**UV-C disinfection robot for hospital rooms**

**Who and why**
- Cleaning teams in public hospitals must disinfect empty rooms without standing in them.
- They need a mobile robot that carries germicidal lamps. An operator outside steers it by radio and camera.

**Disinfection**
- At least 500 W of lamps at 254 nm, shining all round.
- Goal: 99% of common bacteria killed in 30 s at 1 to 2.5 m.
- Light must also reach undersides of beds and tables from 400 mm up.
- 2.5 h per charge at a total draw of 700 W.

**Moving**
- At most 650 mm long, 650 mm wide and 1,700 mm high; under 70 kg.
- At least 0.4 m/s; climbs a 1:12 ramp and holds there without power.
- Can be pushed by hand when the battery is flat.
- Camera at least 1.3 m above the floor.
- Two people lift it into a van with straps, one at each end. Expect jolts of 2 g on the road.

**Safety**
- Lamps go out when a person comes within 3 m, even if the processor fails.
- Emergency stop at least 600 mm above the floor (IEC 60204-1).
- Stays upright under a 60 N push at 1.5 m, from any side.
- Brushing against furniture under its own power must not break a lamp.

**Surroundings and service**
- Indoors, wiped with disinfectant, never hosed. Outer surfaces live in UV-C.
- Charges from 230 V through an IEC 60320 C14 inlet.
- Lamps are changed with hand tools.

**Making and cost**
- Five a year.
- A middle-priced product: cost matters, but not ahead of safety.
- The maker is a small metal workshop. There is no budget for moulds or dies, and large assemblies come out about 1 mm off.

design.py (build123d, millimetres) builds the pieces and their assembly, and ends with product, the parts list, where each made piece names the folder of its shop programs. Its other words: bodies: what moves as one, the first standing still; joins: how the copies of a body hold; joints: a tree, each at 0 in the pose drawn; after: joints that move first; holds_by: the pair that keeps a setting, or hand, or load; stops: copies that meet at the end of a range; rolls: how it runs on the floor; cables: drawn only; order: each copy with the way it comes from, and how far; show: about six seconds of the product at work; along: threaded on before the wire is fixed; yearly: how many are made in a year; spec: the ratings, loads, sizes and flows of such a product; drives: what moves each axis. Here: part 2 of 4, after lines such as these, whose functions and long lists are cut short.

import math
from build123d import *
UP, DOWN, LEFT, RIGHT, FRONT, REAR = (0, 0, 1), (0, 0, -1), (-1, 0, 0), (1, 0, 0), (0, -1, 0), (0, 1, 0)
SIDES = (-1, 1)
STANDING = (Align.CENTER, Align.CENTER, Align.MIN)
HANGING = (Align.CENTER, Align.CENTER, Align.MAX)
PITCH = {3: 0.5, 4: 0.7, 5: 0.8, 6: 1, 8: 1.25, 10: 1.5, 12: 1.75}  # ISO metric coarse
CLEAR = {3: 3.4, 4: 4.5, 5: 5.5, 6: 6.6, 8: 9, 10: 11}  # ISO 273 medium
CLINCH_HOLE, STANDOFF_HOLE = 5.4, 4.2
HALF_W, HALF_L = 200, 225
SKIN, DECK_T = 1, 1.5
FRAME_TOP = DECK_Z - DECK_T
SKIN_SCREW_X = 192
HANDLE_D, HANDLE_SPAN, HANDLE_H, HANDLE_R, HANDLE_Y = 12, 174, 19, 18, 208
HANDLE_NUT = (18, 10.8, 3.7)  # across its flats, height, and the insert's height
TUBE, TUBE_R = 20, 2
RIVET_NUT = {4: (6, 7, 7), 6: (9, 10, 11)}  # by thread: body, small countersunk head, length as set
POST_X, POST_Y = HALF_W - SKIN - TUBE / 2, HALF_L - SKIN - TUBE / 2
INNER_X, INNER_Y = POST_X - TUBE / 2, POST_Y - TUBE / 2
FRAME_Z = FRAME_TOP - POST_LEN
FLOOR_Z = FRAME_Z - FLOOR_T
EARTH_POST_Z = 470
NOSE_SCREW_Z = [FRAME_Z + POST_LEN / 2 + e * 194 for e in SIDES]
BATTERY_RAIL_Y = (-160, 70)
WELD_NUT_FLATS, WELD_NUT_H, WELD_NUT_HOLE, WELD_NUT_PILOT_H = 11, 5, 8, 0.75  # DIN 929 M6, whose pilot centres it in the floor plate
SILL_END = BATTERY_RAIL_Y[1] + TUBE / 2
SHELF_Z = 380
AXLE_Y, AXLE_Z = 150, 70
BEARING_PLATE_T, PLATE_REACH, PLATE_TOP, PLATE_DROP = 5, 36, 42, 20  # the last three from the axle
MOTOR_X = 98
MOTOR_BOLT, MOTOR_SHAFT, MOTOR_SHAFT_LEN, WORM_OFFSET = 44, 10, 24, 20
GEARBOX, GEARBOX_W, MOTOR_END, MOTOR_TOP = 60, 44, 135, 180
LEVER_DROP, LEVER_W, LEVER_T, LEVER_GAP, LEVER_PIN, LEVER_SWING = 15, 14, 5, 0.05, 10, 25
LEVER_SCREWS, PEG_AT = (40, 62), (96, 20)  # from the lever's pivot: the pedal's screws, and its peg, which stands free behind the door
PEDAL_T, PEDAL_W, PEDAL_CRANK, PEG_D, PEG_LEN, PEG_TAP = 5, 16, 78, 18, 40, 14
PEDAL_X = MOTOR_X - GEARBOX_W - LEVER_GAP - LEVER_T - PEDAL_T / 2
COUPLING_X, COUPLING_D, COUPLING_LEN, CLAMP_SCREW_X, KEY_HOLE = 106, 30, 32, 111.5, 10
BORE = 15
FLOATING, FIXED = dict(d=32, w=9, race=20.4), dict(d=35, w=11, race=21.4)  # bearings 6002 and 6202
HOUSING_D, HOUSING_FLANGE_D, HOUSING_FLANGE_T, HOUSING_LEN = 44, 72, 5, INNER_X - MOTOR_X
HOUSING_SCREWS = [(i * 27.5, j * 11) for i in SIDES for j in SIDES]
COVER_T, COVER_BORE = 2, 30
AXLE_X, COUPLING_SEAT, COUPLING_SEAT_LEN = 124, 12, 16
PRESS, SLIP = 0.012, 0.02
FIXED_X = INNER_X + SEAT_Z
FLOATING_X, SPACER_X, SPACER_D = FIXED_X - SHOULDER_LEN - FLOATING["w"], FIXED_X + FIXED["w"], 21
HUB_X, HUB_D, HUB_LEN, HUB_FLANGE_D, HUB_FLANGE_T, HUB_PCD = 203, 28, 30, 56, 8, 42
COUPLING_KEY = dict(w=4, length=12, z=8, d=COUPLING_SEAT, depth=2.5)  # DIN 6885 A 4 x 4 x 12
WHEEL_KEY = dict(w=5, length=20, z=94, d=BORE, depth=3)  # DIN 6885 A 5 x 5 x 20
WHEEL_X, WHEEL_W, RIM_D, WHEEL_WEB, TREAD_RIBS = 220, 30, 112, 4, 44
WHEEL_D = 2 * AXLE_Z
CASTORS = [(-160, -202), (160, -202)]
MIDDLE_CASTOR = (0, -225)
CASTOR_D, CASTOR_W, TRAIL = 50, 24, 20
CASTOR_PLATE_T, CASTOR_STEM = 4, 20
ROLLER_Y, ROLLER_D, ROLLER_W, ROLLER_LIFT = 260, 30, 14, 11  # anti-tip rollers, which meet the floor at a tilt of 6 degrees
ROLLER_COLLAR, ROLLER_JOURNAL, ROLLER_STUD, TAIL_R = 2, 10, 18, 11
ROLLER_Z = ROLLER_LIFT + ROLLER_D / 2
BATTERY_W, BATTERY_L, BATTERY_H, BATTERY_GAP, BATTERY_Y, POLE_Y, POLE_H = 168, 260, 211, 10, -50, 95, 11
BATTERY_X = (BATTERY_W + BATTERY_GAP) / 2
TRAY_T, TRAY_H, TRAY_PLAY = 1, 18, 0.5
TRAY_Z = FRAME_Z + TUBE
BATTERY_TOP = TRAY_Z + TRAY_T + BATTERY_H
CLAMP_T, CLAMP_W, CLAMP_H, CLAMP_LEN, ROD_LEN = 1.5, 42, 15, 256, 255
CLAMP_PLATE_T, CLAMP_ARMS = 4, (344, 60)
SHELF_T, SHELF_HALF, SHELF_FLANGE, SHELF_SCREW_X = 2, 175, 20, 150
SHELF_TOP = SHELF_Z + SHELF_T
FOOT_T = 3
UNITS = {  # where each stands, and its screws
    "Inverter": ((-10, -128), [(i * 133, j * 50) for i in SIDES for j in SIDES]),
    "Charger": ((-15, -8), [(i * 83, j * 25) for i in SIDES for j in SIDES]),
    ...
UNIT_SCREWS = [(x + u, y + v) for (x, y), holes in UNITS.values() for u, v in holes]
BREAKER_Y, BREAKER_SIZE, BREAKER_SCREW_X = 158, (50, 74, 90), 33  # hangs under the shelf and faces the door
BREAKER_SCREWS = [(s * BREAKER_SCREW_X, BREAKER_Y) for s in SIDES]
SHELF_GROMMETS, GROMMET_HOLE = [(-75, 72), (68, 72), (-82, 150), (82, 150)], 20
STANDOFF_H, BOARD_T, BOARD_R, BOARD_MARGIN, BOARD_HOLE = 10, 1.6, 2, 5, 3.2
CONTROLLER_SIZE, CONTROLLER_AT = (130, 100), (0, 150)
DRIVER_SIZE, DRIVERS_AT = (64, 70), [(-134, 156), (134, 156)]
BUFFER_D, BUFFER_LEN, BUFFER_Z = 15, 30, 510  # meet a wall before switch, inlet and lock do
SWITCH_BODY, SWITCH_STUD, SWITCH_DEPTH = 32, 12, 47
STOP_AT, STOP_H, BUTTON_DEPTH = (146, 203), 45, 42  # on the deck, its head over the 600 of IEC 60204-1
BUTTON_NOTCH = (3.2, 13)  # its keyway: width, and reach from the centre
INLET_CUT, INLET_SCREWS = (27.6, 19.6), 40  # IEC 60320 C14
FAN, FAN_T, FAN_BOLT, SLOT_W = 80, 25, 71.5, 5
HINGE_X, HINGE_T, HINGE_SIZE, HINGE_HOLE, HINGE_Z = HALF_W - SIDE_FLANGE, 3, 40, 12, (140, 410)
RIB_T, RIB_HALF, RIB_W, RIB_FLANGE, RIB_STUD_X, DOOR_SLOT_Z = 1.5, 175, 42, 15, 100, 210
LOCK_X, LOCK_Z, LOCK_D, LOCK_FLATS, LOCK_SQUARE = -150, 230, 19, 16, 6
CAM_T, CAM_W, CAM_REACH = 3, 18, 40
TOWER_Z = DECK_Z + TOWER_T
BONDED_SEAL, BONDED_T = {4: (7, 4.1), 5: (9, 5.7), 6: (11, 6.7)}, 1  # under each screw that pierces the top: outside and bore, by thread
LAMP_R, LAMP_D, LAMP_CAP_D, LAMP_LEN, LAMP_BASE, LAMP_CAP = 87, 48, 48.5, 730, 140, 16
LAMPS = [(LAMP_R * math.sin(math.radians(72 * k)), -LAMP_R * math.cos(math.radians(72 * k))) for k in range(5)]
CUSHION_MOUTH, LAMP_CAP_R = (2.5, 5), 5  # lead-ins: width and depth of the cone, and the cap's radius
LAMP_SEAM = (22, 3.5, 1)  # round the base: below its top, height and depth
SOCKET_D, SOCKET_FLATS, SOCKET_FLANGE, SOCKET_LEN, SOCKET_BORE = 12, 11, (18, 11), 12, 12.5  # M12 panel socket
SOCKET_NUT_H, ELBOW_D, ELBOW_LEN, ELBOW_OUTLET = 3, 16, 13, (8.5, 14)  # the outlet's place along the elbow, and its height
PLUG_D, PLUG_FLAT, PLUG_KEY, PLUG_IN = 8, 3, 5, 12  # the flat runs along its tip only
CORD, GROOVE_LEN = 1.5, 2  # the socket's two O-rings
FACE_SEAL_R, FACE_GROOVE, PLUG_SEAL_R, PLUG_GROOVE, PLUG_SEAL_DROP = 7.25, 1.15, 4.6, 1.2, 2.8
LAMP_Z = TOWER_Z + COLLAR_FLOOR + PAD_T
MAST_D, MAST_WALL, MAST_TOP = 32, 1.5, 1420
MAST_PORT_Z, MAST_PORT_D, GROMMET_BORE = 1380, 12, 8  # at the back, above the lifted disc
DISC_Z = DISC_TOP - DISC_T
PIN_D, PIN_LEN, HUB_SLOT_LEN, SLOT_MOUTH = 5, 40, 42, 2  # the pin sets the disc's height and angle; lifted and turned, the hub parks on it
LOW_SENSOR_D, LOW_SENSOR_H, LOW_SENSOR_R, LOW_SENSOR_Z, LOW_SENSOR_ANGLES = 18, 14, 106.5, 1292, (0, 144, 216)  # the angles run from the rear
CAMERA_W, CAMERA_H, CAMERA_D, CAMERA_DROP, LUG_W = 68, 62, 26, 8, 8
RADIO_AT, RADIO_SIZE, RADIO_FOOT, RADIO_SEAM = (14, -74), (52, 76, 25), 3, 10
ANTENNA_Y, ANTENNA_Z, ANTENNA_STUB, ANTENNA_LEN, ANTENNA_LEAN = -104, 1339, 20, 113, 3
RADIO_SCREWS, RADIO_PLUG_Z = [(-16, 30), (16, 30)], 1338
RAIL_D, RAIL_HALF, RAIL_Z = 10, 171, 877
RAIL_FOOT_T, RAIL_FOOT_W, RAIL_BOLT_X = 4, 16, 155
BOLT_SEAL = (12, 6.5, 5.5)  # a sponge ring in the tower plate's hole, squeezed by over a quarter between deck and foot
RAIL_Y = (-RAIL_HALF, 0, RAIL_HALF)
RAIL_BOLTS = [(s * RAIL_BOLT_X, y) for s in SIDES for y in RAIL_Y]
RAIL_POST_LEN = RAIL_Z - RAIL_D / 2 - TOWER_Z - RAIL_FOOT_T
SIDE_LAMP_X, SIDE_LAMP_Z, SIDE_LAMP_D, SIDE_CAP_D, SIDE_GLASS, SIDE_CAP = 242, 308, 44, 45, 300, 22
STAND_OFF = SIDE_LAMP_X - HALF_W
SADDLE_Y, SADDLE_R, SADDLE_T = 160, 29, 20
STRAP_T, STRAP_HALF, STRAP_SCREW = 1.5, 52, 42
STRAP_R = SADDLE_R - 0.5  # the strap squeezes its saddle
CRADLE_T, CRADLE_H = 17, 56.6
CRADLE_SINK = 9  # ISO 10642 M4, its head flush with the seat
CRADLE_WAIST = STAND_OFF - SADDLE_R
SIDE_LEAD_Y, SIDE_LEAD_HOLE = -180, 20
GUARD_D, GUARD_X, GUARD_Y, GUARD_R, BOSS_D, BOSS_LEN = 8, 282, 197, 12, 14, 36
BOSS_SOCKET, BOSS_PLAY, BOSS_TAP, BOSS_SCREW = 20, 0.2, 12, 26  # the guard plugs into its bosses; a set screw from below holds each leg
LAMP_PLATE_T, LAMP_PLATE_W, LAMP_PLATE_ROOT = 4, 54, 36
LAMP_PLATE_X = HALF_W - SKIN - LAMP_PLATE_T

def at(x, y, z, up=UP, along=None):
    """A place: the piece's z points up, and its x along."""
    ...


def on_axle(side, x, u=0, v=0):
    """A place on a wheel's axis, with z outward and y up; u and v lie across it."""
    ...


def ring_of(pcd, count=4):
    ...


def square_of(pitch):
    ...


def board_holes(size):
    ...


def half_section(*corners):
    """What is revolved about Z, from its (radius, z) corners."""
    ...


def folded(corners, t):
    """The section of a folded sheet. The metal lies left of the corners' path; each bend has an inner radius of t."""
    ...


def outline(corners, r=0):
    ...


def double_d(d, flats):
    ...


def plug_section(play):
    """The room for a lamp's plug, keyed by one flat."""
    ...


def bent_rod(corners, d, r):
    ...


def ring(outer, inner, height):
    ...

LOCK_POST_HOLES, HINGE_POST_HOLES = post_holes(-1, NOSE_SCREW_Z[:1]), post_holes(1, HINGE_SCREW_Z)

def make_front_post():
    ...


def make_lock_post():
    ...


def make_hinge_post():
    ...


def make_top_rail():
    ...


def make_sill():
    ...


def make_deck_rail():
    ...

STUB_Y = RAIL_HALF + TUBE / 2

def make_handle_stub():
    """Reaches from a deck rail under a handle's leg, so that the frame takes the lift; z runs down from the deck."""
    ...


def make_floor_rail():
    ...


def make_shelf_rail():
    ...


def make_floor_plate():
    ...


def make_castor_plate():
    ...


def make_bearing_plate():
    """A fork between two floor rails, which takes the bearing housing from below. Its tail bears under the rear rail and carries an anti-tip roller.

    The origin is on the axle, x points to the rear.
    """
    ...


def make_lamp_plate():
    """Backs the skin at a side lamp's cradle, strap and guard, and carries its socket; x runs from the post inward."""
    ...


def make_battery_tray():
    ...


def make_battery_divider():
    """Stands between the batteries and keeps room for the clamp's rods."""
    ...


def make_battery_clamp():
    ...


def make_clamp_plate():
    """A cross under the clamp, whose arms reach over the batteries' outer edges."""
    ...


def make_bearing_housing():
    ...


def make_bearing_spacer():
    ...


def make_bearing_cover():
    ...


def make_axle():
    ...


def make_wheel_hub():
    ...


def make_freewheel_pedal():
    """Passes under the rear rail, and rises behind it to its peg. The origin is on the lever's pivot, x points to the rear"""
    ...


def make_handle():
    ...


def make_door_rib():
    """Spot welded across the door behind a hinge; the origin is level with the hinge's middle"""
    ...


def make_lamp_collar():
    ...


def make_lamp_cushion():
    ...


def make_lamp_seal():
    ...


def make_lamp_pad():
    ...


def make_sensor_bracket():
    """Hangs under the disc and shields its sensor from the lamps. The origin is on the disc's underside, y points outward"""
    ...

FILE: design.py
# Guard rail and side lamp holders


def make_rail_bar():
    with BuildPart() as part:
        Cylinder(RAIL_D / 2, 2 * RAIL_HALF + 2 * RAIL_D, rotation=(0, 90, 0))
        for s in SIDES:
            split(bisect_by=Plane((s * RAIL_HALF, 0, 0), z_dir=(-s, 1, 0)))
    return part.part


def make_rail_post():
    with BuildPart() as part:
        Cylinder(RAIL_D / 2, RAIL_POST_LEN, align=STANDING)
    return part.part


def make_rail_foot():
    span = RAIL_HALF - RAIL_BOLT_X
    with BuildPart() as part:
        with BuildSketch():
            with Locations((span / 2, 0)):
                SlotCenterToCenter(span, RAIL_FOOT_W)
            Circle(CLEAR[6] / 2, mode=Mode.SUBTRACT)
        extrude(amount=RAIL_FOOT_T)
    return part.part


def make_lamp_cradle():
    """The seat that a saddle lies in; the origin is on the wall, x points outward."""
    with BuildPart() as part:
        with BuildSketch():
            RectangleRounded(CRADLE_T, CRADLE_H, 1, align=(Align.MIN, Align.CENTER))
            with Locations((STAND_OFF, 0)):
                Circle(SADDLE_R, mode=Mode.SUBTRACT)
        extrude(amount=SADDLE_T / 2, both=True)
        with Locations(at(CRADLE_WAIST + 1, 0, 0, RIGHT)):
            CounterSinkHole(CLEAR[4] / 2, CRADLE_SINK / 2 + 1, CRADLE_T, 90)
    return part.part


def make_lamp_saddle():
    with BuildPart() as part:
        with BuildSketch():
            Circle(SADDLE_R)
            Rectangle(STAND_OFF - CRADLE_T, 2 * SADDLE_R, align=(Align.MAX, Align.CENTER))
            Circle(SIDE_LAMP_D / 2, mode=Mode.SUBTRACT)
        extrude(amount=SADDLE_T / 2, both=True)
    return part.part


def make_lamp_strap():
    r = STRAP_R
    with BuildPart() as part:
        with BuildSketch():
            Circle(r + STRAP_T)
            Circle(r, mode=Mode.SUBTRACT)
            split(bisect_by=Plane.YZ)
            add(folded([(-STAND_OFF, STRAP_HALF), (-STAND_OFF, r), (0, r)], STRAP_T))
            add(folded([(0, -r), (-STAND_OFF, -r), (-STAND_OFF, -STRAP_HALF)], STRAP_T))
        extrude(amount=SADDLE_T / 2, both=True)
        with Locations(*[at(-STAND_OFF, e * STRAP_SCREW, 0, RIGHT) for e in SIDES]):
            Hole(CLEAR[4] / 2, 2 * STRAP_T)
    return part.part


def make_side_guard():
    """At mid-span it bears 200 N without yielding and 370 N at most; the drives press there with 180 N, 335 at their peak."""
    root = BOSS_LEN - BOSS_SOCKET
    return bent_rod([(root, -GUARD_Y, 0), (GUARD_X - HALF_W, -GUARD_Y, 0), (GUARD_X - HALF_W, GUARD_Y, 0), (root, GUARD_Y, 0)], GUARD_D, GUARD_R)


def boss_mouth():
    """(radius, z) of the lead-in for the guard's leg."""
    socket = (GUARD_D + BOSS_PLAY) / 2
    return [(socket + 0.8, BOSS_LEN), (socket, BOSS_LEN - 0.8)]


def make_guard_boss():
    r, socket, core = BOSS_D / 2, (GUARD_D + BOSS_PLAY) / 2, (5 - PITCH[5]) / 2
    with BuildPart() as part:
        revolve(half_section((2.5, 0), (r, 0), (r, BOSS_LEN - 0.5), (r - 0.5, BOSS_LEN), *boss_mouth(), (socket, BOSS_LEN - BOSS_SOCKET),
                             (core, BOSS_LEN - BOSS_SOCKET), (core, BOSS_TAP), (2.5, BOSS_TAP)))
        with Locations(at(r, 0, BOSS_SCREW, RIGHT)):
            Hole(2, r)
    return part.part


# Circuit boards


def bare_board(size):
    with BuildPart() as part:
        with BuildSketch():
            RectangleRounded(*size, BOARD_R)
        extrude(amount=BOARD_T)
        with Locations(*board_holes(size)):
            Hole(BOARD_HOLE / 2)
    return part.part


def make_controller_board():
    return bare_board(CONTROLLER_SIZE)


def make_driver_board():
    return bare_board(DRIVER_SIZE)


# Bought: running gear


def make_gearmotor_case():
    pilot = (FLOATING["d"] - 2 * SLIP) / 2
    with BuildPart() as part:
        with BuildSketch():
            RectangleRounded(GEARBOX, GEARBOX, 7)
        extrude(amount=-GEARBOX_W)
        revolve(half_section((0, 0), (pilot, 0), (pilot, 2.5), (pilot - 0.5, 3), (0, 3)))
        with Locations(at(WORM_OFFSET, 0, -GEARBOX_W / 2, REAR)):
            add(Solid.revolve(half_section((0, -24), (12, -24), (14, -22), (14, 38), (30, 38), (30, 44), (29, 44), (29, MOTOR_END - 7), (30, MOTOR_END - 7),
                                           (30, MOTOR_END), (0, MOTOR_END)).face(), 360, Axis.Z))
        Hole(MOTOR_SHAFT / 2 + 0.03, 30)
        with Locations(*square_of(MOTOR_BOLT)):
            Hole(2.5, 12)
        with Locations(at(0, -LEVER_DROP, -GEARBOX_W, DOWN)):
            Hole(LEVER_PIN / 2 + 0.03, 10)
    return part.part


def make_gearmotor_brake():
    """Spring brake and encoder on the motor's tail."""
    height = MOTOR_TOP - MOTOR_END
    with BuildPart() as part:
        revolve(half_section((0, 0), (28, 0), (28, height - 18), (25, height - 15), (18, height - 15), (18, height - 2), (16, height), (0, height)))
    return part.part


def make_freewheel_lever():
    """Pushed down into its second detent, it takes the worm wheel off the output shaft, and opens the switch in the gearbox."""
    with BuildPart() as part:
        with BuildSketch(Plane.XY.offset(LEVER_GAP)):
            Circle(LEVER_PIN - 1)
            with Locations((LEVER_SCREWS[1] / 2, 0)):
                SlotCenterToCenter(LEVER_SCREWS[1], LEVER_W)
        extrude(amount=LEVER_T)
        with Locations((0, 0, LEVER_GAP)):
            Cylinder(LEVER_PIN / 2, 10, align=HANGING)
        with Locations(*[(x, 0) for x in LEVER_SCREWS]):
            Hole(2.5)
    return part.part


def make_pedal_peg():
    with BuildPart() as part:
        Cylinder(PEG_D / 2, PEG_LEN, align=STANDING)
        fillet(part.edges().sort_by(Axis.Z)[-1], 4)
        Cylinder(3, PEG_TAP, align=STANDING, mode=Mode.SUBTRACT)
    return part.part


def make_gearmotor_shaft():
    with BuildPart() as part:
        revolve(half_section((0, -30), (MOTOR_SHAFT / 2, -30), (MOTOR_SHAFT / 2, MOTOR_SHAFT_LEN - 0.5), (MOTOR_SHAFT / 2 - 0.5, MOTOR_SHAFT_LEN), (0, MOTOR_SHAFT_LEN)))
        with BuildSketch(Plane((0, 0, MOTOR_SHAFT_LEN - 8), x_dir=UP, z_dir=RIGHT)):
            SlotOverall(12, 3)
        extrude(amount=MOTOR_SHAFT / 2 + 1.2)
    return part.part


def make_coupling():
    r, mid, keyed = COUPLING_D / 2, COUPLING_LEN / 2 + 1, (Align.MIN, Align.CENTER, Align.MIN)
    with BuildPart() as part:
        revolve(half_section((MOTOR_SHAFT / 2, 0), (r, 0), (r, 11), (r - 1, 11), (r - 1, COUPLING_LEN - 11), (r, COUPLING_LEN - 11), (r, COUPLING_LEN),
                             (COUPLING_SEAT / 2, COUPLING_LEN), (COUPLING_SEAT / 2, mid), (MOTOR_SHAFT / 2, mid)))
        Box(MOTOR_SHAFT / 2 + 1.4, 3, mid, align=keyed, mode=Mode.SUBTRACT)
        with Locations((0, 0, mid)):
            Box(COUPLING_SEAT / 2 + 1.8, COUPLING_KEY["w"], mid, align=keyed, mode=Mode.SUBTRACT)
    return part.part


def make_key(key):
    with BuildPart() as part:
        with BuildSketch(Plane((0, 0, 0), x_dir=UP, z_dir=RIGHT)):
            SlotOverall(key["length"], key["w"])
        extrude(amount=key["w"])
    return part.part


def inner_ring(bearing):
    return ring(bearing["race"], BORE, bearing["w"])


def outer_ring(bearing):
    r, seal, lip, w = bearing["d"] / 2, bearing["race"] / 2 + 0.1, bearing["d"] / 2 - 2.3, bearing["w"]
    with BuildPart() as part:
        revolve(half_section((seal, 0.3), (lip, 0.3), (lip, 0), (r, 0), (r, w), (lip, w), (lip, w - 0.3), (seal, w - 0.3)))
    return part.part


def make_wheel_rim():
    r, w, web = RIM_D / 2, WHEEL_W / 2 - 1, WHEEL_WEB / 2
    with BuildPart() as part:
        revolve(half_section((HUB_D / 2, -web), (r - 7, -web), (r - 4, -w), (r, -w), (r, w), (r - 4, w), (r - 7, web), (HUB_D / 2, web)))
        with Locations(*ring_of(HUB_PCD)):
            Hole(CLEAR[5] / 2)
        with PolarLocations(38, 8, 22.5):
            Hole(7)
    return part.part


def make_tyre():
    with BuildPart() as part:
        Cylinder(WHEEL_D / 2, WHEEL_W)
        fillet(part.edges().filter_by(GeomType.CIRCLE), 4)
        Hole(RIM_D / 2)
        with PolarLocations(WHEEL_D / 2, TREAD_RIBS, 180 / TREAD_RIBS):
            Box(4, 3, WHEEL_W, mode=Mode.SUBTRACT)
    return part.part


def make_castor_stem():
    """Stem, hexagon, upper race and kingpin; z = 0 is the floor plate's underside."""
    with BuildPart() as part:
        revolve(half_section((0, -15), (6, -15), (6, -13.6), (4, -13.6), (4, -9), (17, -9), (17, -7), (14, -5), (5, -5), (5, CASTOR_STEM - 1), (4, CASTOR_STEM), (0, CASTOR_STEM)))
        with BuildSketch():
            RegularPolygon(9.5, 6, major_radius=False)
        extrude(amount=-5)
    return part.part


def castor_fork(brake):
    """The origin is on the swivel's axis at the floor."""
    crown, r, inner = FLOOR_Z - 9.05, CASTOR_D / 2, CASTOR_W / 2 + 3
    with BuildPart() as part:
        with Locations((0, 0, crown)):
            Cylinder(inner + 3, 4.5, align=HANGING)
        with BuildSketch(Plane.YZ.offset(-inner - 2)) as leg:
            Polygon((8, crown), (-22, crown), (-TRAIL - 8, r - 7), (-TRAIL + 5, r - 7), (8, crown - 10), align=None)
            fillet(leg.vertices().group_by(Axis.Y)[0], 6)
        extrude(amount=2 * inner + 4)
        with Locations((0, 0, crown - 4.5)):
            Box(2 * inner, 4 * r, 2 * r, align=HANGING, mode=Mode.SUBTRACT)
        with Locations((0, 0, crown)):
            Hole(4.05, 5)
        with BuildSketch(Plane((0, -TRAIL, r), x_dir=REAR, z_dir=RIGHT)):
            Circle(3)
        extrude(amount=inner + 2, both=True)
        with BuildSketch(*[Plane((s * (inner + 2), -TRAIL, r), x_dir=REAR, z_dir=(s, 0, 0)) for s in SIDES]):
            RegularPolygon(5, 6, major_radius=False)
        extrude(amount=4)
        if brake:  # a rocking pedal with two treads
            with BuildSketch(Plane((inner + 2, -TRAIL, r + 6), x_dir=REAR, z_dir=RIGHT)):
                SlotOverall(38, 12)
            extrude(amount=2)
            with Locations(*[(inner + 3, -TRAIL + e * 12, r + 11) for e in SIDES]):
                Box(14, 9, 2, align=(Align.MIN, Align.CENTER, Align.CENTER))
    return part.part


def make_castor_wheel():
    r, w = CASTOR_D / 2, CASTOR_W / 2
    with BuildPart() as part:
        revolve(half_section((3.05, -w - 2.8), (6, -w - 2.8), (7, 3 - w), (16, 3 - w), (17, -w), (r, -w), (r, w), (17, w), (16, w - 3), (7, w - 3), (6, w + 2.8), (3.05, w + 2.8)))
        fillet(part.edges().filter_by(GeomType.CIRCLE).group_by(SortBy.RADIUS)[-1], 6)
    return part.part


def make_anti_tip_stud():
    """z = 0 is the face that it is bolted to"""
    r, journal, neck = ROLLER_JOURNAL / 2 + 2, ROLLER_JOURNAL / 2, ROLLER_COLLAR + ROLLER_W + 0.1
    with BuildPart() as part:
        revolve(half_section(*shank(8, ROLLER_STUD), (4, 0), (r, 0), (r, ROLLER_COLLAR), (journal, ROLLER_COLLAR), (journal, neck), (r, neck), (r, neck + 3), (0, neck + 3)))
        with Locations((0, 0, neck + 3)):
            add(hex_socket(4, 4), mode=Mode.SUBTRACT)
    return part.part


def make_anti_tip_roller():
    with BuildPart() as part:
        Cylinder(ROLLER_D / 2, ROLLER_W, align=STANDING)
        fillet(part.edges().filter_by(GeomType.CIRCLE), 2)
        Hole(ROLLER_JOURNAL / 2 + 0.04)
    return part.part


# Bought: lamps, camera and radio


def lamp_plug(gap):
    """Stands on a face that stays gap from the socket's mouth: a round neck for the socket's O-ring, and a keyed tip"""
    r, tip = PLUG_D / 2, gap + PLUG_IN
    with BuildPart() as part:
        revolve(half_section((0, 0), (r, 0), (r, tip - 0.8), (r - 0.8, tip), (0, tip)))
        flat = outline([(r + 1, tip - PLUG_KEY - 2), (r + 1, tip), (PLUG_FLAT, tip), (PLUG_FLAT, tip - PLUG_KEY)])
        extrude(Plane.YZ * flat, r, both=True, mode=Mode.SUBTRACT)
    return part.part


def make_lamp_base():
    """Holds the ballast, and ends in a keyed plug below."""
    r, (drop, height, depth) = LAMP_CAP_D / 2, LAMP_SEAM
    seam = LAMP_BASE - drop
    with BuildPart() as part:
        revolve(half_section((0, 0), (r - 2, 0), (r, 2), (r, seam - height), (r - depth, seam - height), (r - depth, seam), (r, seam), (r, LAMP_BASE), (0, LAMP_BASE)))
        with Locations(at(0, 0, 0, DOWN, LEFT)):
            add(lamp_plug(LAMP_Z - TOWER_Z - SOCKET_FLANGE[1]))
    return part.part


def make_lamp_socket():
    """z = 0 is its plate's face. One O-ring seals it to the plate, and one to the plug; its three contacts lie out of a finger's reach"""
    d, height = SOCKET_FLANGE
    with BuildPart() as part:
        Cylinder(d / 2, height, align=STANDING)
        extrude(double_d(SOCKET_D, SOCKET_FLATS), -SOCKET_LEN)
        add(ring(2 * FACE_SEAL_R + GROOVE_LEN, 2 * FACE_SEAL_R - GROOVE_LEN, FACE_GROOVE), mode=Mode.SUBTRACT)
        extrude(Plane.XY.offset(height) * plug_section(0.03), -SOCKET_BORE, mode=Mode.SUBTRACT)
        with Locations((0, 0, height)):
            Cylinder(PLUG_D / 2 + 0.03, SOCKET_BORE - PLUG_KEY, align=HANGING, mode=Mode.SUBTRACT)
            Cone(PLUG_D / 2, PLUG_D / 2 + 1, 1, align=HANGING, mode=Mode.SUBTRACT)
        with Locations((0, 0, height - PLUG_SEAL_DROP)):
            Cylinder(PLUG_D / 2 + PLUG_GROOVE, GROOVE_LEN, mode=Mode.SUBTRACT)
    return part.part


def o_ring(r):
    with BuildPart() as part:
        Torus(r, CORD / 2)
    return part.part


def make_socket_elbow():
    """Screws onto a side socket's tail, and turns its lead upward along x, out of the batteries' way"""
    along, height = ELBOW_OUTLET
    with BuildPart() as part:
        Cylinder(ELBOW_D / 2, ELBOW_LEN, align=STANDING)
        fillet(part.edges().sort_by(Axis.Z)[-1], 2)
        with Locations(at(0, 0, along, RIGHT)):
            Cylinder(4.2, height, align=STANDING)
        Cylinder(SOCKET_D / 2, SOCKET_LEN - LAMP_PLATE_T - SOCKET_NUT_H + 1, align=STANDING, mode=Mode.SUBTRACT)
    return part.part


def burner_holder(d):
    with BuildPart() as part:
        Cylinder(d / 2 - 2, 3, align=STANDING)
        with GridLocations(d / 2 - 4, 0, 2, 1):
            Cylinder(d / 6, 6, align=STANDING)
    return part.part


def burner(d, length):
    """The folded discharge tube."""
    x = d / 4 - 2
    with BuildPart() as part:
        with BuildLine() as path:
            Line((-x, 0, 0), (-x, 0, length))
            ThreePointArc((-x, 0, length), (0, 0, length + x), (x, 0, length))
            Line((x, 0, length), (x, 0, 0))
        with BuildSketch():
            with Locations((-x, 0)):
                Circle(d / 6 - 0.5)
        sweep(path=path.wire())
    return part.part


def lamp_cap(d, length, r):
    with BuildPart() as part:
        Cylinder(d / 2, length, align=STANDING)
        fillet(part.edges().sort_by(Axis.Z)[-1], r)
    return part.part


def make_side_lamp_gland():
    """Its arm ends in a keyed plug, which goes into the wall's socket as the lamp goes on."""
    gap = 0.5
    arm = STAND_OFF + SKIN - SOCKET_FLANGE[1] - gap
    side = Plane((0, 0, -SIDE_LEAD_Y - SIDE_GLASS / 2 - SIDE_CAP), x_dir=UP, z_dir=RIGHT)
    with BuildPart() as part:
        Cylinder(6, 14, align=STANDING)
        with Locations(side):
            Cylinder(4.5, arm, align=STANDING)
        with Locations(side.offset(arm)):
            add(lamp_plug(gap))
    return part.part


def make_camera():
    """The origin is on the tilt axis."""
    middle, front = -CAMERA_DROP - CAMERA_H / 2, CAMERA_D / 2
    with BuildPart() as part:
        with BuildSketch(Plane.XZ):
            with Locations((0, middle)):
                RectangleRounded(CAMERA_W, CAMERA_H, 8)
        extrude(amount=front, both=True)
        fillet(part.edges().filter_by(Axis.Y, reverse=True), 2)
        with Locations(at(7, -front, middle - 1, FRONT)):
            add(Solid.revolve(half_section((0, 0), (22, 0), (21, 4), (18, 5), (17, 3), (12, 3), (11, 6), (8, 6), (7, 4), (0, 5)).face(), 360, Axis.Z))
        with Locations((22, 0, -CAMERA_DROP - 6)):  # shutter key
            Box(20, 16, 7, align=STANDING)
        with BuildSketch(Plane.YZ):
            Circle(6)
            Rectangle(12, CAMERA_DROP, align=(Align.CENTER, Align.MAX))
            Circle(2.1, mode=Mode.SUBTRACT)
        extrude(amount=LUG_W / 2, both=True)
        with BuildSketch(Plane.XZ.offset(-6)):  # angled USB plug
            with Locations((-CAMERA_W / 2, middle)):
                Polygon((0, 6), (0, 15), (-4, 15), (-4, 24), (-8, 29), (-11, 22), (-11, 6), align=None)
        extrude(amount=5, both=True)
    return part.part


def make_radio():
    w, length, h = RADIO_SIZE
    with BuildPart() as part:
        with BuildSketch(Plane.XY.offset(RADIO_FOOT)):
            RectangleRounded(w, length, 3)
        extrude(amount=h)
        fillet(part.edges().group_by(Axis.Z)[-1], 1.5)
        with BuildSketch(Plane.XY.offset(RADIO_FOOT + RADIO_SEAM)):  # the seam of its two shells
            RectangleRounded(w, length, 3)
            offset(amount=-0.6, mode=Mode.SUBTRACT)
        extrude(amount=-0.8, mode=Mode.SUBTRACT)
        with Locations(*RADIO_SCREWS, *[(u, -v) for u, v in RADIO_SCREWS]):
            Cylinder(4, RADIO_FOOT, align=STANDING)
        with Locations(*RADIO_SCREWS):
            Hole(1.5, 7)
        with Locations((0, -length / 2, RADIO_FOOT + h - 7)):  # display
            Box(41, 2, 8, mode=Mode.SUBTRACT)
    return part.part


def make_antenna():
    with BuildPart() as part:
        with Locations(at(0, 0, 0, RIGHT)):
            Cylinder(4, ANTENNA_STUB, align=STANDING)
        with Locations(Location((ANTENNA_STUB, 0, -6), (0, ANTENNA_LEAN, 0))):
            Cone(5, 2.4, ANTENNA_LEN, align=STANDING)
    return part.part


def presence_sensor(d, height):
    r = d / 2
    with BuildPart() as part:
        Cylinder(r, height, align=STANDING)
        fillet(part.edges().sort_by(Axis.Z)[-1], r - 3)
        with Locations(at(0, 0, 0, DOWN)):
            Hole(1.5, 7.5)
    return part.part


# Bought: electrics


def foot(name, w, length):
    with BuildPart() as part:
        with BuildSketch():
            RectangleRounded(w, length, 3)
            with Locations(*UNITS[name][1]):
                Circle(CLEAR[4] / 2, mode=Mode.SUBTRACT)
        extrude(amount=FOOT_T)
    return part.part


def make_battery():
    with BuildPart() as part:
        with BuildSketch():
            RectangleRounded(BATTERY_W, BATTERY_L, 8)
        extrude(amount=BATTERY_H)
        chamfer(part.edges().group_by(Axis.Z)[-1] + part.edges().group_by(Axis.Z)[0], 2)
        with Locations(*[(0, e * POLE_Y, BATTERY_H) for e in SIDES]):
            Cylinder(10, POLE_H / 2, align=STANDING)
        with BuildSketch(Plane.XY.offset(BATTERY_H)):
            with GridLocations(0, 2 * POLE_Y, 1, 2):
                RegularPolygon(6.5, 6, major_radius=False)
        extrude(amount=POLE_H)
    return part.part


def make_terminal_boot():
    with BuildPart() as part:
        revolve(half_section((9.6, 0), (12.5, 0), (12.5, POLE_H + 1), (9.5, POLE_H + 4), (3.7, POLE_H + 4), (3.7, POLE_H + 1), (9.6, POLE_H + 1)))
    return part.part


def make_inverter():
    with BuildPart() as part:
        add(foot("Inverter", 280, 140))
        with BuildSketch(Plane.YZ):
            Polygon((-70, 0), (70, 0), (70, 60), (60, 70), (-60, 70), (-70, 60), align=None)
            with Locations((0, 70)):
                with GridLocations(10, 0, 11, 1):
                    Rectangle(5, 8, mode=Mode.SUBTRACT)
        extrude(amount=125, both=True)
        with Locations(*[at(125, e * 30, 45, RIGHT) for e in SIDES]):  # battery studs under their caps
            Cylinder(8, 14, align=STANDING)
        with Locations(at(-125, 20, 40, LEFT)):  # mains plug
            Cylinder(17, 14, align=STANDING)
        with Locations(at(-125, -30, 40, LEFT)):  # remote input
            Box(12, 10, 6, align=STANDING)
    return part.part


def make_charger():
    with BuildPart() as part:
        add(foot("Charger", 180, 75))
        with BuildSketch(Plane.YZ):
            Rectangle(75, 45, align=(Align.CENTER, Align.MIN))
            with Locations((0, 45)):
                with GridLocations(8, 0, 8, 1):
                    Rectangle(4, 6, mode=Mode.SUBTRACT)
        extrude(amount=75, both=True)
        with Locations(*[(s * 62, 0, 40) for s in SIDES]):  # glands
            Cylinder(7, 12, align=STANDING)
    return part.part


OUTLETS = [(i * 11, v) for i in SIDES for v in (-21, -7, 7, 21)]
BARS_Z, OUTLET_Z = 28, 36


def make_terminal_block():
    with BuildPart() as part:
        add(foot("Terminal block", 46, 80))
        Box(46, 58, 40, align=STANDING)
        with Locations((0, 0, BARS_Z)):
            add(make_terminal_bars(), mode=Mode.SUBTRACT)
        with Locations(*[(u, v, 40) for u, v in OUTLETS]):
            Hole(4, 6)
    return part.part


def make_terminal_bars():
    """The block's live and neutral bars with a lever clamp for each cord"""
    with BuildPart() as part:
        Box(32, 52, 2, align=STANDING)
        with Locations(*OUTLETS):
            Cylinder(4.5, OUTLET_Z - BARS_Z, align=STANDING)
    return part.part


def make_contactor():
    with BuildPart() as part:
        add(foot("Contactor", 30, 72))
        Cylinder(22, 55, align=STANDING)
        with GridLocations(24, 0, 2, 1):
            Cylinder(7, 66, align=STANDING)
    return part.part


def make_lamp_contactor():
    """In its own closed box, with glands for the mains in and out."""
    with BuildPart() as part:
        add(foot("Lamp contactor", 72, 34))
        with BuildSketch():
            RectangleRounded(46, 34, 3)
        extrude(amount=60)
        with GridLocations(24, 0, 2, 1):
            Cylinder(7, 70, align=STANDING)
    return part.part


def make_main_fuse():
    with BuildPart() as part:
        add(foot("Main fuse", 80, 26))
        Box(56, 26, 24, align=STANDING)
        with GridLocations(36, 0, 2, 1):
            Cylinder(7, 30, align=STANDING)
    return part.part


FUSE_STUDS = {"minus": (-28, 0), "live": (28, -12), "switched": (28, 12)}
FUSE_WAYS = {name: 9 * (k - 2) for k, name in enumerate(("charger", "controller", "precharge", "left driver", "right driver"))}


def make_fuse_block():
    with BuildPart() as part:
        add(foot("Fuse block", 100, 46))
        Box(76, 46, 24, align=STANDING)
        with Locations(*FUSE_STUDS.values()):
            Cylinder(7, 32, align=STANDING)
        with Locations(*[(u, -8) for u in FUSE_WAYS.values()]):
            Box(5, 19, 31, align=STANDING)
    return part.part


def make_breaker():
    """In its own closed box; z runs down from the shelf, and toggle and test key look to -y."""
    w, depth, height = BREAKER_SIZE
    with BuildPart() as part:
        with BuildSketch():
            RectangleRounded(2 * BREAKER_SCREW_X + 14, 30, 3)
            with GridLocations(2 * BREAKER_SCREW_X, 0, 2, 1):
                Circle(CLEAR[4] / 2, mode=Mode.SUBTRACT)
        extrude(amount=FOOT_T)
        with BuildSketch():
            RectangleRounded(w, depth, 4)
        extrude(amount=height)
        with Locations(at(0, -depth / 2, height / 2 + 8, FRONT)):
            Box(36, 45, 3, align=STANDING)
            with Locations((0, -6)):
                Box(26, 8, 10, align=STANDING)
            with Locations((9, 13)):
                Box(8, 5, 5, align=STANDING)
    return part.part


def make_fan():
    with BuildPart() as part:
        with BuildSketch():
            RectangleRounded(FAN, FAN, 4)
            Circle(FAN / 2 - 2, mode=Mode.SUBTRACT)
            with Locations(*square_of(FAN_BOLT)):
                Circle(CLEAR[4] / 2, mode=Mode.SUBTRACT)
        extrude(amount=FAN_T)
        Cylinder(16, FAN_T - 2, align=STANDING)
        Box(FAN - 2, 3, 2, align=STANDING)
        Box(3, FAN - 2, 2, align=STANDING)
        with Locations((0, 0, FAN_T / 2)):
            with PolarLocations(24, 7):
                Box(22, 20, 1.2, rotation=(40, 0, 0))
    return part.part


def panel_key(wall):
    """The rib that lies in a 22 mm hole's keyway."""
    with BuildPart() as part:
        Box(BUTTON_NOTCH[0] - 0.3, BUTTON_NOTCH[1] - 0.4, wall - 0.2, align=(Align.CENTER, Align.MAX, Align.CENTER))
    return part.part

def make_stop_button():
    with BuildPart() as part:
        revolve(half_section((0, -BUTTON_DEPTH), (8, -BUTTON_DEPTH), (8, -34), (11, -34), (11, 0), (14.5, 0), (14.5, 18), (9, 21), (9, STOP_H - 14), (20, STOP_H - 12),
                             (20, STOP_H - 6), (14, STOP_H - 1), (0, STOP_H)))
        with Locations((0, 0, -DECK_T / 2)):
            add(panel_key(DECK_T))
    return part.part


def make_main_switch():
    """Goes in from behind, with its nut outside; the key comes out when it is off."""
    with BuildPart() as part:
        revolve(half_section((0, -SKIN - SWITCH_BODY), (23, -SKIN - SWITCH_BODY), (23, -SKIN), (11, -SKIN), (11, 7), (0, 7)))
        with Locations((0, 0, -SKIN / 2 - 0.1)):
            add(panel_key(SKIN))
        with Locations(*[(0, e * SWITCH_STUD, -SWITCH_DEPTH) for e in SIDES]):  # battery studs under their caps
            Cylinder(7, SWITCH_DEPTH - SWITCH_BODY, align=STANDING)
        with BuildSketch():
            SlotOverall(20, 6, rotation=90)
        extrude(amount=20)
    return part.part


def make_buffer():
    with BuildPart() as part:
        Cylinder(BUFFER_D / 2, BUFFER_LEN, align=STANDING)
        fillet(part.edges().sort_by(Axis.Z)[-1], 3)
        Cylinder(2, 10, align=HANGING)
    return part.part


def make_inlet():
    w, h = (v - 0.4 for v in INLET_CUT)
    with BuildPart() as part:
        with BuildSketch():
            RectangleRounded(50, 22, 5)
            with GridLocations(INLET_SCREWS, 0, 2, 1):
                Circle(CLEAR[3] / 2, mode=Mode.SUBTRACT)
        extrude(amount=3)
        with BuildSketch():
            RectangleRounded(w, h, 2)
        extrude(amount=-24)
        with BuildSketch(Plane.XY.offset(3)):
            Polygon((-12, -8), (12, -8), (12, 3), (7, 8), (-7, 8), (-12, 3), align=None)
            with Locations((-7, -2), (7, -2), (0, 2)):
                Rectangle(2, 4, mode=Mode.SUBTRACT)
        extrude(amount=-17, mode=Mode.SUBTRACT)
    return part.part


def grommet(hole, bore, wall):
    """Sits in a wall that lies between z = 0 and its thickness."""
    r, lip = hole / 2, hole / 2 + 1
    with BuildPart() as part:
        revolve(half_section((bore / 2, -2), (lip, -2), (lip, 0), (r, 0), (r, wall), (lip, wall), (lip, wall + 2), (bore / 2, wall + 2)))
    return part.part


def make_mast_grommet():
    """As it lies in the mast's wall; the origin is on the mast's axis."""
    with BuildPart() as part:
        with BuildSketch(Plane.YZ):
            Circle(MAST_PORT_D / 2 + 1)
        extrude(amount=-MAST_D)
        add(ring(MAST_D + 4, MAST_D - 2 * MAST_WALL - 3, 20).moved(Location((0, 0, -10))), mode=Mode.INTERSECT)
        add(ring(MAST_D, MAST_D - 2 * MAST_WALL, 20).moved(Location((0, 0, -10))), mode=Mode.SUBTRACT)
        with Locations(at(1.5 + MAST_WALL - MAST_D / 2, 0, 0, LEFT)):
            Cylinder(MAST_PORT_D / 2, 4, align=STANDING)
        with Locations(at(-MAST_D, 0, 0, LEFT)):
            Hole(GROMMET_BORE / 2, MAST_D)
    return part.part


# Bought: door fittings


def hinge_leaf(side):
    """One leaf of a butt hinge about Z: the fixed one (1) has the end knuckles and the pin."""
    half = HINGE_SIZE / 2
    with BuildPart() as part:
        Box(half, HINGE_T, HINGE_SIZE, align=(Align.MIN if side > 0 else Align.MAX, Align.MAX, Align.CENTER))
        if side > 0:
            Cylinder(HINGE_T, HINGE_SIZE)
            Cylinder(HINGE_T + 0.2, half, mode=Mode.SUBTRACT)
            Cylinder(1.5, HINGE_SIZE)
        else:
            Cylinder(HINGE_T + 0.2, HINGE_SIZE, mode=Mode.SUBTRACT)
            Box(HINGE_T + 1, HINGE_T, half - 0.2, align=(Align.MAX, Align.MAX, Align.CENTER))
            Cylinder(HINGE_T, half - 0.2)
            Cylinder(1.53, HINGE_SIZE, mode=Mode.SUBTRACT)
        with Locations(*[at(side * HINGE_HOLE, 0, e * HINGE_HOLE, REAR) for e in SIDES]):
            CounterSinkHole(CLEAR[4] / 2, 4.5, HINGE_T + 1, 90)
    return part.part


LOCK_DEPTH = HALF_L - INNER_Y


def make_lock_barrel():
    with BuildPart() as part:
        revolve(half_section((6.05, -17), (LOCK_D / 2, -17), (LOCK_D / 2, 0), (14, 0), (14, 2), (12, 5), (6.05, 5)))
        with Locations(*[(s * LOCK_FLATS, 0, 0) for s in SIDES]):
            Box(LOCK_FLATS, LOCK_D, LOCK_DEPTH, align=HANGING, mode=Mode.SUBTRACT)
    return part.part


def make_lock_spindle():
    with BuildPart() as part:
        revolve(half_section((0, -LOCK_DEPTH), (7.5, -LOCK_DEPTH), (7.5, -17.05), (6, -17.05), (6, 5.05), (9, 5.05), (9, 8), (0, 8)))
        Box(8, 8, 16, align=STANDING)  # for a cabinet key, 8 square
        with Locations((0, 0, -LOCK_DEPTH)):
            Box(LOCK_SQUARE, LOCK_SQUARE, CAM_T - 0.2, align=HANGING)
            Hole(2, 11)
    return part.part


# Standard fasteners


def hex_socket(across, depth):
    with BuildPart() as socket:
        with BuildSketch():
            RegularPolygon(across / 2, 6, major_radius=False)
        extrude(amount=-depth)
    return socket.part


def shank(d, length):
    return [(0, -length), (d * 0.39, -length), (d / 2, d * 0.11 - length)]


def cap_screw(d, length):
    head, key = {5: (8.5, 4), 6: (10, 5)}[d]
    with BuildPart() as part:
        revolve(half_section(*shank(d, length), (d / 2, 0), (head / 2, 0), (head / 2, d * 0.9), (head * 0.45, d), (0, d)))
        with Locations((0, 0, d)):
            add(hex_socket(key, d * 0.55), mode=Mode.SUBTRACT)
    return part.part


def button_screw(d, length):
    head, height, key = d * 1.9, d * 0.55, {3: 2, 4: 2.5, 5: 3}[d]
    with BuildPart() as part:
        with BuildSketch(Plane.XZ):
            with BuildLine():
                Polyline((key * 0.62, height), (0, height), *shank(d, length), (d / 2, 0), (head / 2, 0), (head / 2, height * 0.15))
                RadiusArc((head / 2, height * 0.15), (key * 0.62, height), -d * 1.1)
            make_face()
        revolve()
        with Locations((0, 0, height)):
            add(hex_socket(key, height * 0.6), mode=Mode.SUBTRACT)
    return part.part


def countersunk_screw(d, length):
    with BuildPart() as part:
        revolve(half_section(*shank(d, length), (d / 2, -d * 0.62), (d * 1.12, 0), (0, 0)))
        add(hex_socket(2.5, 1.8), mode=Mode.SUBTRACT)
    return part.part


def threaded_rod(d, length, key=0):
    with BuildPart() as part:
        revolve(half_section(*shank(d, length), (d / 2, 0), (0, 0)))
        if key:
            add(hex_socket(key, d / 2), mode=Mode.SUBTRACT)
    return part.part


def nut(d, across, height, insert=0):
    with BuildPart() as part:
        with BuildSketch():
            RegularPolygon(across / 2, 6, major_radius=False)
        extrude(amount=height)
        if insert:
            Cylinder(across * 0.45, height + insert, align=STANDING)
        Hole(d / 2)
    return part.part


def make_weld_nut():
    """As welded, with its three projections sunk."""
    with BuildPart() as part:
        with BuildSketch():
            RegularPolygon(WELD_NUT_FLATS / 2, 6, major_radius=False)
        extrude(amount=WELD_NUT_H - WELD_NUT_PILOT_H)
        with BuildSketch():
            Circle((WELD_NUT_HOLE - 0.1) / 2)
        extrude(amount=-WELD_NUT_PILOT_H)
        Hole(3)
    return part.part


def rivet_nut(d):
    body, head, length = RIVET_NUT[d]
    with BuildPart() as part:
        revolve(half_section((d / 2, -length), (body / 2, -length), (body / 2, (body - head) / 2), (head / 2, 0), (d / 2 + 0.2, 0), (d / 2 + 0.2, -2.5), (d / 2, -2.5)))
    return part.part


def make_spring_pin():
    with BuildPart() as part:
        Cylinder(PIN_D / 2, PIN_LEN, align=STANDING)
        chamfer(part.edges().filter_by(GeomType.CIRCLE), 0.4)
        Hole(PIN_D / 2 - 1)
        Box(0.6, PIN_D, PIN_LEN, align=(Align.CENTER, Align.MIN, Align.MIN), mode=Mode.SUBTRACT)
    return part.part


def make_weld_stud():
    with BuildPart() as part:
        revolve(half_section((0, 0), (2.75, 0), (2.75, 1), (2, 1), (2, 12), (0, 12)))
    return part.part


def make_clinch_nut():
    with BuildPart() as part:
        revolve(half_section((2, -0.9), (CLINCH_HOLE / 2, -0.9), (CLINCH_HOLE / 2, 0), (3.95, 0), (3.95, 2), (2, 2)))
    return part.part


def make_stud():
    with BuildPart() as part:
        Cylinder(2, 12, align=STANDING)
    return part.part


def make_insert():
    with BuildPart() as part:
        Cylinder(2, 4, align=HANGING)
        Hole(1.5)
    return part.part


# Places that repeat
ALL_CASTORS = [*CASTORS, MIDDLE_CASTOR]
CORNERS = [(s, e) for s in SIDES for e in SIDES]
LOWER_SEATS = [at(x, y, TOWER_Z) for x, y in LAMPS]
UPPER_SEATS = [at(x, y, DISC_Z, DOWN) for x, y in LAMPS]
LAMP_PLACES = [at(x, y, LAMP_Z, UP, (-y, x, 0)) for x, y in LAMPS]
SIDE_LAMPS = [at(s * SIDE_LAMP_X, -SIDE_GLASS / 2, SIDE_LAMP_Z, REAR, (-s, 0, 0)) for s in SIDES]
SADDLES = [at(s * SIDE_LAMP_X, e * SADDLE_Y, SIDE_LAMP_Z, REAR, (s, 0, 0)) for s, e in CORNERS]
PANEL_OUT, PANEL_IN = HALF_L + SKIN, HALF_L
HINGE_Y = HALF_L + HINGE_T
SLEEVE_LEN = LAMP_LEN - LAMP_BASE - LAMP_CAP
RIVET_NUTS = {
    "Front post-1": [at(-SKIN_SCREW_X, SKIN - HALF_L, z, FRONT) for z in NOSE_SCREW_Z],
    "Front post-2": [at(SKIN_SCREW_X, SKIN - HALF_L, z, FRONT) for z in NOSE_SCREW_Z],
    "Lock post-1": [at(u - POST_X, HALF_L - SKIN, z, REAR) for u, z in LOCK_POST_HOLES],
    "Hinge post-1": [at(u + POST_X, HALF_L - SKIN, z, REAR) for u, z in HINGE_POST_HOLES],
    **{f"Shelf rail-{k}": [at(s * SHELF_SCREW_X, e * POST_Y, SHELF_Z) for s in SIDES] for k, e in enumerate(SIDES, 1)},
}
HANDLE_LEGS = [(s * HANDLE_SPAN / 2, e * HANDLE_Y) for s, e in CORNERS]
SOCKETS = [*(place * at(0, 0, TOWER_Z - LAMP_Z) for place in LAMP_PLACES), *(at(s * (HALF_W - SKIN), SIDE_LEAD_Y, SIDE_LAMP_Z, (s, 0, 0)) for s in SIDES)]
CLINCHED = [*(at(x, y, SHELF_Z, DOWN) for x, y in UNIT_SCREWS), *(at(x, y, SHELF_TOP) for x, y in BREAKER_SCREWS)]
LEVERS = [(s * (MOTOR_X - GEARBOX_W), AXLE_Y, AXLE_Z - LEVER_DROP) for s in SIDES]
PEDALS = [(s * PEDAL_X, y, z) for s, (_, y, z) in zip(SIDES, LEVERS)]
PEG_Y, PEG_Z = AXLE_Y + PEG_AT[0], AXLE_Z - LEVER_DROP + PEG_AT[1]
ROLLERS = [at(s * (INNER_X - BEARING_PLATE_T), ROLLER_Y, ROLLER_Z, (-s, 0, 0)) for s in SIDES]
ELBOW_X = LAMP_PLATE_X - SOCKET_NUT_H
BOSSES = [at(s * HALF_W, e * GUARD_Y, SIDE_LAMP_Z, (s, 0, 0), DOWN) for s, e in CORNERS]
CRADLES = [place * Location((-STAND_OFF, 0, 0)) for place in SADDLES]
SENSOR_BRACKETS = [Location((0, 0, DISC_Z), (0, 0, a)) * Location((0, LOW_SENSOR_R, 0)) for a in LOW_SENSOR_ANGLES]
POST_STUD, DOOR_STUD = (POST_X, INNER_Y, EARTH_POST_Z), (RIB_STUD_X, HALF_L - SKIN - RIB_T, HINGE_Z[1])


def unit(name):
    return at(*UNITS[name][0], SHELF_TOP)


if __name__ == "__main__":
    front_post, top_rail, sill, deck_rail, floor_rail, shelf_rail = make_front_post(), make_top_rail(), make_sill(), make_deck_rail(), make_floor_rail(), make_shelf_rail()
    bearing_plate, lamp_plate, handle_stub = make_bearing_plate(), make_lamp_plate(), make_handle_stub()
    housing, spacer, cover, axle, hub = make_bearing_housing(), make_bearing_spacer(), make_bearing_cover(), make_axle(), make_wheel_hub()
    motor_case, motor_shaft, coupling, rim, tyre = make_gearmotor_case(), make_gearmotor_shaft(), make_coupling(), make_wheel_rim(), make_tyre()
    brake, lever, small_key, large_key = make_gearmotor_brake(), make_freewheel_lever(), make_key(COUPLING_KEY), make_key(WHEEL_KEY)
    floating_inner, floating_outer, fixed_inner, fixed_outer = inner_ring(FLOATING), outer_ring(FLOATING), inner_ring(FIXED), outer_ring(FIXED)
    stem, fork, castor_wheel, battery, driver_board = make_castor_stem(), castor_fork(False), make_castor_wheel(), make_battery(), make_driver_board()
    collar, cushion, pad, handle, antenna = make_lamp_collar(), make_lamp_cushion(), make_lamp_pad(), make_handle(), make_antenna()
    lamp_base, lamp_sleeve, lamp_top = make_lamp_base(), ring(LAMP_D, LAMP_D - 4, SLEEVE_LEN), lamp_cap(LAMP_CAP_D, LAMP_CAP, LAMP_CAP_R)
    lamp_holder, lamp_burner = burner_holder(LAMP_D), burner(LAMP_D, SLEEVE_LEN - 40)
    side_sleeve, side_cap, side_gland = ring(SIDE_LAMP_D, SIDE_LAMP_D - 4, SIDE_GLASS), lamp_cap(SIDE_CAP_D, SIDE_CAP, 2), make_side_lamp_gland()
    side_holder, side_burner = burner_holder(SIDE_LAMP_D), burner(SIDE_LAMP_D, SIDE_GLASS - 70)
    rail_bar, rail_post, rail_foot = make_rail_bar(), make_rail_post(), make_rail_foot()
    saddle, strap, guard, boss = make_lamp_saddle(), make_lamp_strap(), make_side_guard(), make_guard_boss()
    fixed_leaf, door_leaf = hinge_leaf(1), hinge_leaf(-1)
    shelf_grommet, socket, elbow, buffer = grommet(GROMMET_HOLE, 14, SHELF_T), make_lamp_socket(), make_socket_elbow(), make_buffer()
    pedal, peg, roller_stud, roller = make_freewheel_pedal(), make_pedal_peg(), make_anti_tip_stud(), make_anti_tip_roller()
    lamp_seal, face_seal, plug_seal, bolt_seal = make_lamp_seal(), o_ring(FACE_SEAL_R), o_ring(PLUG_SEAL_R), ring(*BOLT_SEAL)
    bonded_m4, bonded_m5, bonded_m6 = (ring(*size, BONDED_T) for size in BONDED_SEAL.values())
    cradle, sensor_bracket, low_sensor = make_lamp_cradle(), make_sensor_bracket(), presence_sensor(LOW_SENSOR_D, LOW_SENSOR_H)
    m3x8, m3x10, m4x8, m4x10, m4x12, m4x25, m4x35, m5x10, button_m5x12 = (
        button_screw(*size) for size in ((3, 8), (3, 10), (4, 8), (4, 10), (4, 12), (4, 25), (4, 35), (5, 10), (5, 12)))
    m5x12, m6x16, m6x25, sunk_m4x12, sunk_m4x20 = cap_screw(5, 12), cap_screw(6, 16), cap_screw(6, 25), countersunk_screw(4, 12), countersunk_screw(4, 20)
    lock_m3, lock_m4, lock_m6, lock_m8, lock_m10 = nut(3, 5.5, 2.4, 1.6), nut(4, 7, 3.2, 1.8), nut(6, 10, 5.2, 1.8), nut(8, 13, 6.8, 2.4), nut(10, 16, 8.4, 3)
    weld_nut, nut_m12, nut_m22, handle_nut = make_weld_nut(), nut(SOCKET_D, 14, SOCKET_NUT_H), nut(22, 27, 4), nut(HANDLE_D, *HANDLE_NUT)
    rod, set_screw, set_m4x4, wide_washer = threaded_rod(6, ROD_LEN), threaded_rod(6, 8, 3), threaded_rod(4, 4, 2), ring(18, 6.4, 1.6)
    rivet_m4, rivet_m6, weld_stud, boot, door_rib = rivet_nut(4), rivet_nut(6), make_weld_stud(), make_terminal_boot(), make_door_rib()
    clinch_nut, standoff, insert = make_clinch_nut(), ring(STANDOFF_HOLE, 3, STANDOFF_H), make_insert()

    assembly = Compound(children=[
        at(0, 0, FLOOR_Z) * make_floor_plate(),  # Floor plate-1
        at(0, 0, FRAME_Z) * make_castor_plate(),  # Castor plate-1
        at(-POST_X, -POST_Y, FRAME_TOP, DOWN, LEFT) * front_post,  # Front post-1
        at(POST_X, -POST_Y, FRAME_Z) * front_post,  # Front post-2
        at(-POST_X, POST_Y, FRAME_Z) * make_lock_post(),  # Lock post-1
        at(POST_X, POST_Y, FRAME_Z) * make_hinge_post(),  # Hinge post-1
        *[at(s * POST_X, (SILL_END - INNER_Y) / 2, FRAME_Z + TUBE / 2, REAR) * sill for s in SIDES],  # Sill
        *[at(0, y, FRAME_Z + TUBE / 2, RIGHT) * floor_rail for y in (*BATTERY_RAIL_Y, POST_Y)],  # Floor rail
        *[at(0, e * POST_Y, SHELF_Z - TUBE / 2, RIGHT) * shelf_rail for e in SIDES],  # Shelf rail
        *[at(s * POST_X, 0, FRAME_TOP - TUBE / 2, REAR) * top_rail for s in SIDES],  # Top rail
        *[at(0, y, FRAME_TOP - TUBE / 2, RIGHT) * deck_rail for y in RAIL_Y],  # Deck rail
        *[at(s * (INNER_X - BEARING_PLATE_T / 2), AXLE_Y, AXLE_Z, RIGHT) * bearing_plate for s in SIDES],  # Bearing plate
        *[at(s * HANDLE_SPAN / 2, e * STUB_Y, FRAME_TOP, DOWN, (-e, 0, 0)) * handle_stub for s, e in CORNERS],  # Handle stub
        *[at(s * LAMP_PLATE_X, e * INNER_Y, SIDE_LAMP_Z, (s, 0, 0), (0, -e, 0)) * lamp_plate for s, e in CORNERS],  # Lamp plate
        at(0, BATTERY_Y, TRAY_Z) * make_battery_tray(),  # Battery tray-1
        *[place * rivet_m4 for places in RIVET_NUTS.values() for place in places],  # Rivet nut
        *[at(x, y, FRAME_TOP) * rivet_m6 for x, y in RAIL_BOLTS],  # Rail rivet nut
        *[at(*p, FRONT) * weld_stud for p in (POST_STUD, DOOR_STUD)],  # Bonding stud
        *[at(x, y - 1, z, FRONT) * lock_m4 for x, y, z in (POST_STUD, DOOR_STUD)],  # Bonding nut

        *[at(x, y, FLOOR_Z) * stem for x, y in CASTORS],  # Castor stem
        *[at(x, y, 0) * fork for x, y in CASTORS],  # Castor fork
        *[at(x, y - TRAIL, CASTOR_D / 2, RIGHT) * castor_wheel for x, y in CASTORS],  # Castor wheel
        at(*MIDDLE_CASTOR, FLOOR_Z) * stem,  # Middle castor stem-1
        at(*MIDDLE_CASTOR, 0) * castor_fork(True),  # Middle castor fork-1
        at(MIDDLE_CASTOR[0], MIDDLE_CASTOR[1] - TRAIL, CASTOR_D / 2, RIGHT) * castor_wheel,  # Middle castor wheel-1
        *[at(x, y, FRAME_Z + CASTOR_PLATE_T) * lock_m10 for x, y in ALL_CASTORS],  # Castor nut
        *[place * roller_stud for place in ROLLERS],  # Anti-tip stud
        *[place * at(0, 0, ROLLER_COLLAR + 0.05) * roller for place in ROLLERS],  # Anti-tip roller
        *[place * at(0, 0, -BEARING_PLATE_T, DOWN) * lock_m8 for place in ROLLERS],  # Anti-tip nut

        *[on_axle(s, MOTOR_X) * motor_case for s in SIDES],  # Gearmotor case
        *[on_axle(s, MOTOR_X) * motor_shaft for s in SIDES],  # Gearmotor shaft
        *[on_axle(s, MOTOR_X) * at(WORM_OFFSET, MOTOR_END, -GEARBOX_W / 2, REAR) * brake for s in SIDES],  # Gearmotor brake
        *[at(*p, (-s, 0, 0)) * lever for s, p in zip(SIDES, LEVERS)],  # Freewheel lever
        *[at(*p, RIGHT) * pedal for p in PEDALS],  # Freewheel pedal
        *[at(x - s * PEDAL_T / 2, y + u, z, (-s, 0, 0)) * m5x10 for s, (x, y, z) in zip(SIDES, PEDALS) for u in LEVER_SCREWS],  # Pedal screw with thread lock
        *[at(s * (PEDAL_X + PEDAL_T / 2), PEG_Y, PEG_Z, (s, 0, 0)) * peg for s in SIDES],  # Pedal peg
        *[at(s * (PEDAL_X - PEDAL_T / 2), PEG_Y, PEG_Z, (-s, 0, 0)) * m6x16 for s in SIDES],  # Peg screw with thread lock
        *[on_axle(s, MOTOR_X + HOUSING_FLANGE_T, *p) * m5x12 for s in SIDES for p in square_of(MOTOR_BOLT)],  # Motor screw with thread lock
        *[on_axle(s, COUPLING_X) * coupling for s in SIDES],  # Jaw coupling
        *[on_axle(s, INNER_X) * housing for s in SIDES],  # Bearing housing
        *[on_axle(s, FLOATING_X) * floating_outer for s in SIDES],  # Bearing outer ring
        *[on_axle(s, FLOATING_X) * floating_inner for s in SIDES],  # Bearing inner ring
        *[on_axle(s, FIXED_X) * fixed_outer for s in SIDES],  # Wheel bearing outer ring
        *[on_axle(s, FIXED_X) * fixed_inner for s in SIDES],  # Wheel bearing inner ring
        *[on_axle(s, SPACER_X) * spacer for s in SIDES],  # Bearing spacer
        *[on_axle(s, INNER_X + HOUSING_FLANGE_T) * cover for s in SIDES],  # Bearing cover
        *[on_axle(s, INNER_X + HOUSING_FLANGE_T + COVER_T, *p) * m5x12 for s in SIDES for p in HOUSING_SCREWS],  # Housing screw with thread lock
        *[on_axle(s, AXLE_X) * axle for s in SIDES],  # Axle
        *[on_axle(s, AXLE_X + COUPLING_KEY["z"], COUPLING_SEAT / 2 - COUPLING_KEY["depth"]) * small_key for s in SIDES],  # Coupling key
        *[on_axle(s, AXLE_X + WHEEL_KEY["z"], BORE / 2 - WHEEL_KEY["depth"]) * large_key for s in SIDES],  # Hub key
        *[on_axle(s, HUB_X) * hub for s in SIDES],  # Wheel hub
        *[on_axle(s, HUB_X + HUB_LEN) * wide_washer for s in SIDES],  # Axle washer
        *[on_axle(s, HUB_X + HUB_LEN + 1.6) * m6x16 for s in SIDES],  # Axle screw with thread lock
        *[on_axle(s, WHEEL_X) * rim for s in SIDES],  # Wheel rim
        *[on_axle(s, WHEEL_X) * tyre for s in SIDES],  # Tyre
        *[on_axle(s, WHEEL_X + WHEEL_WEB / 2, *p) * m5x12 for s in SIDES for p in ring_of(HUB_PCD)],  # Wheel screw with thread lock

        *[at(s * BATTERY_X, BATTERY_Y, TRAY_Z + TRAY_T) * battery for s in SIDES],  # Battery
        at(-BATTERY_GAP / 2, sum(BATTERY_RAIL_Y) / 2, TRAY_Z + TRAY_T, RIGHT) * make_battery_divider(),  # Battery divider-1
        at(0, sum(BATTERY_RAIL_Y) / 2, BATTERY_TOP) * make_clamp_plate(),  # Clamp plate-1
        at(0, sum(BATTERY_RAIL_Y) / 2, BATTERY_TOP + CLAMP_PLATE_T) * make_battery_clamp(),  # Battery clamp-1
        *[at(0, y, FLOOR_Z - 6 + ROD_LEN) * rod for y in BATTERY_RAIL_Y],  # Clamp rod
        *[at(0, y, FLOOR_Z, DOWN) * weld_nut for y in BATTERY_RAIL_Y],  # Weld nut
        *[at(0, y, BATTERY_TOP + CLAMP_PLATE_T + CLAMP_T) * lock_m6 for y in BATTERY_RAIL_Y],  # Clamp nut
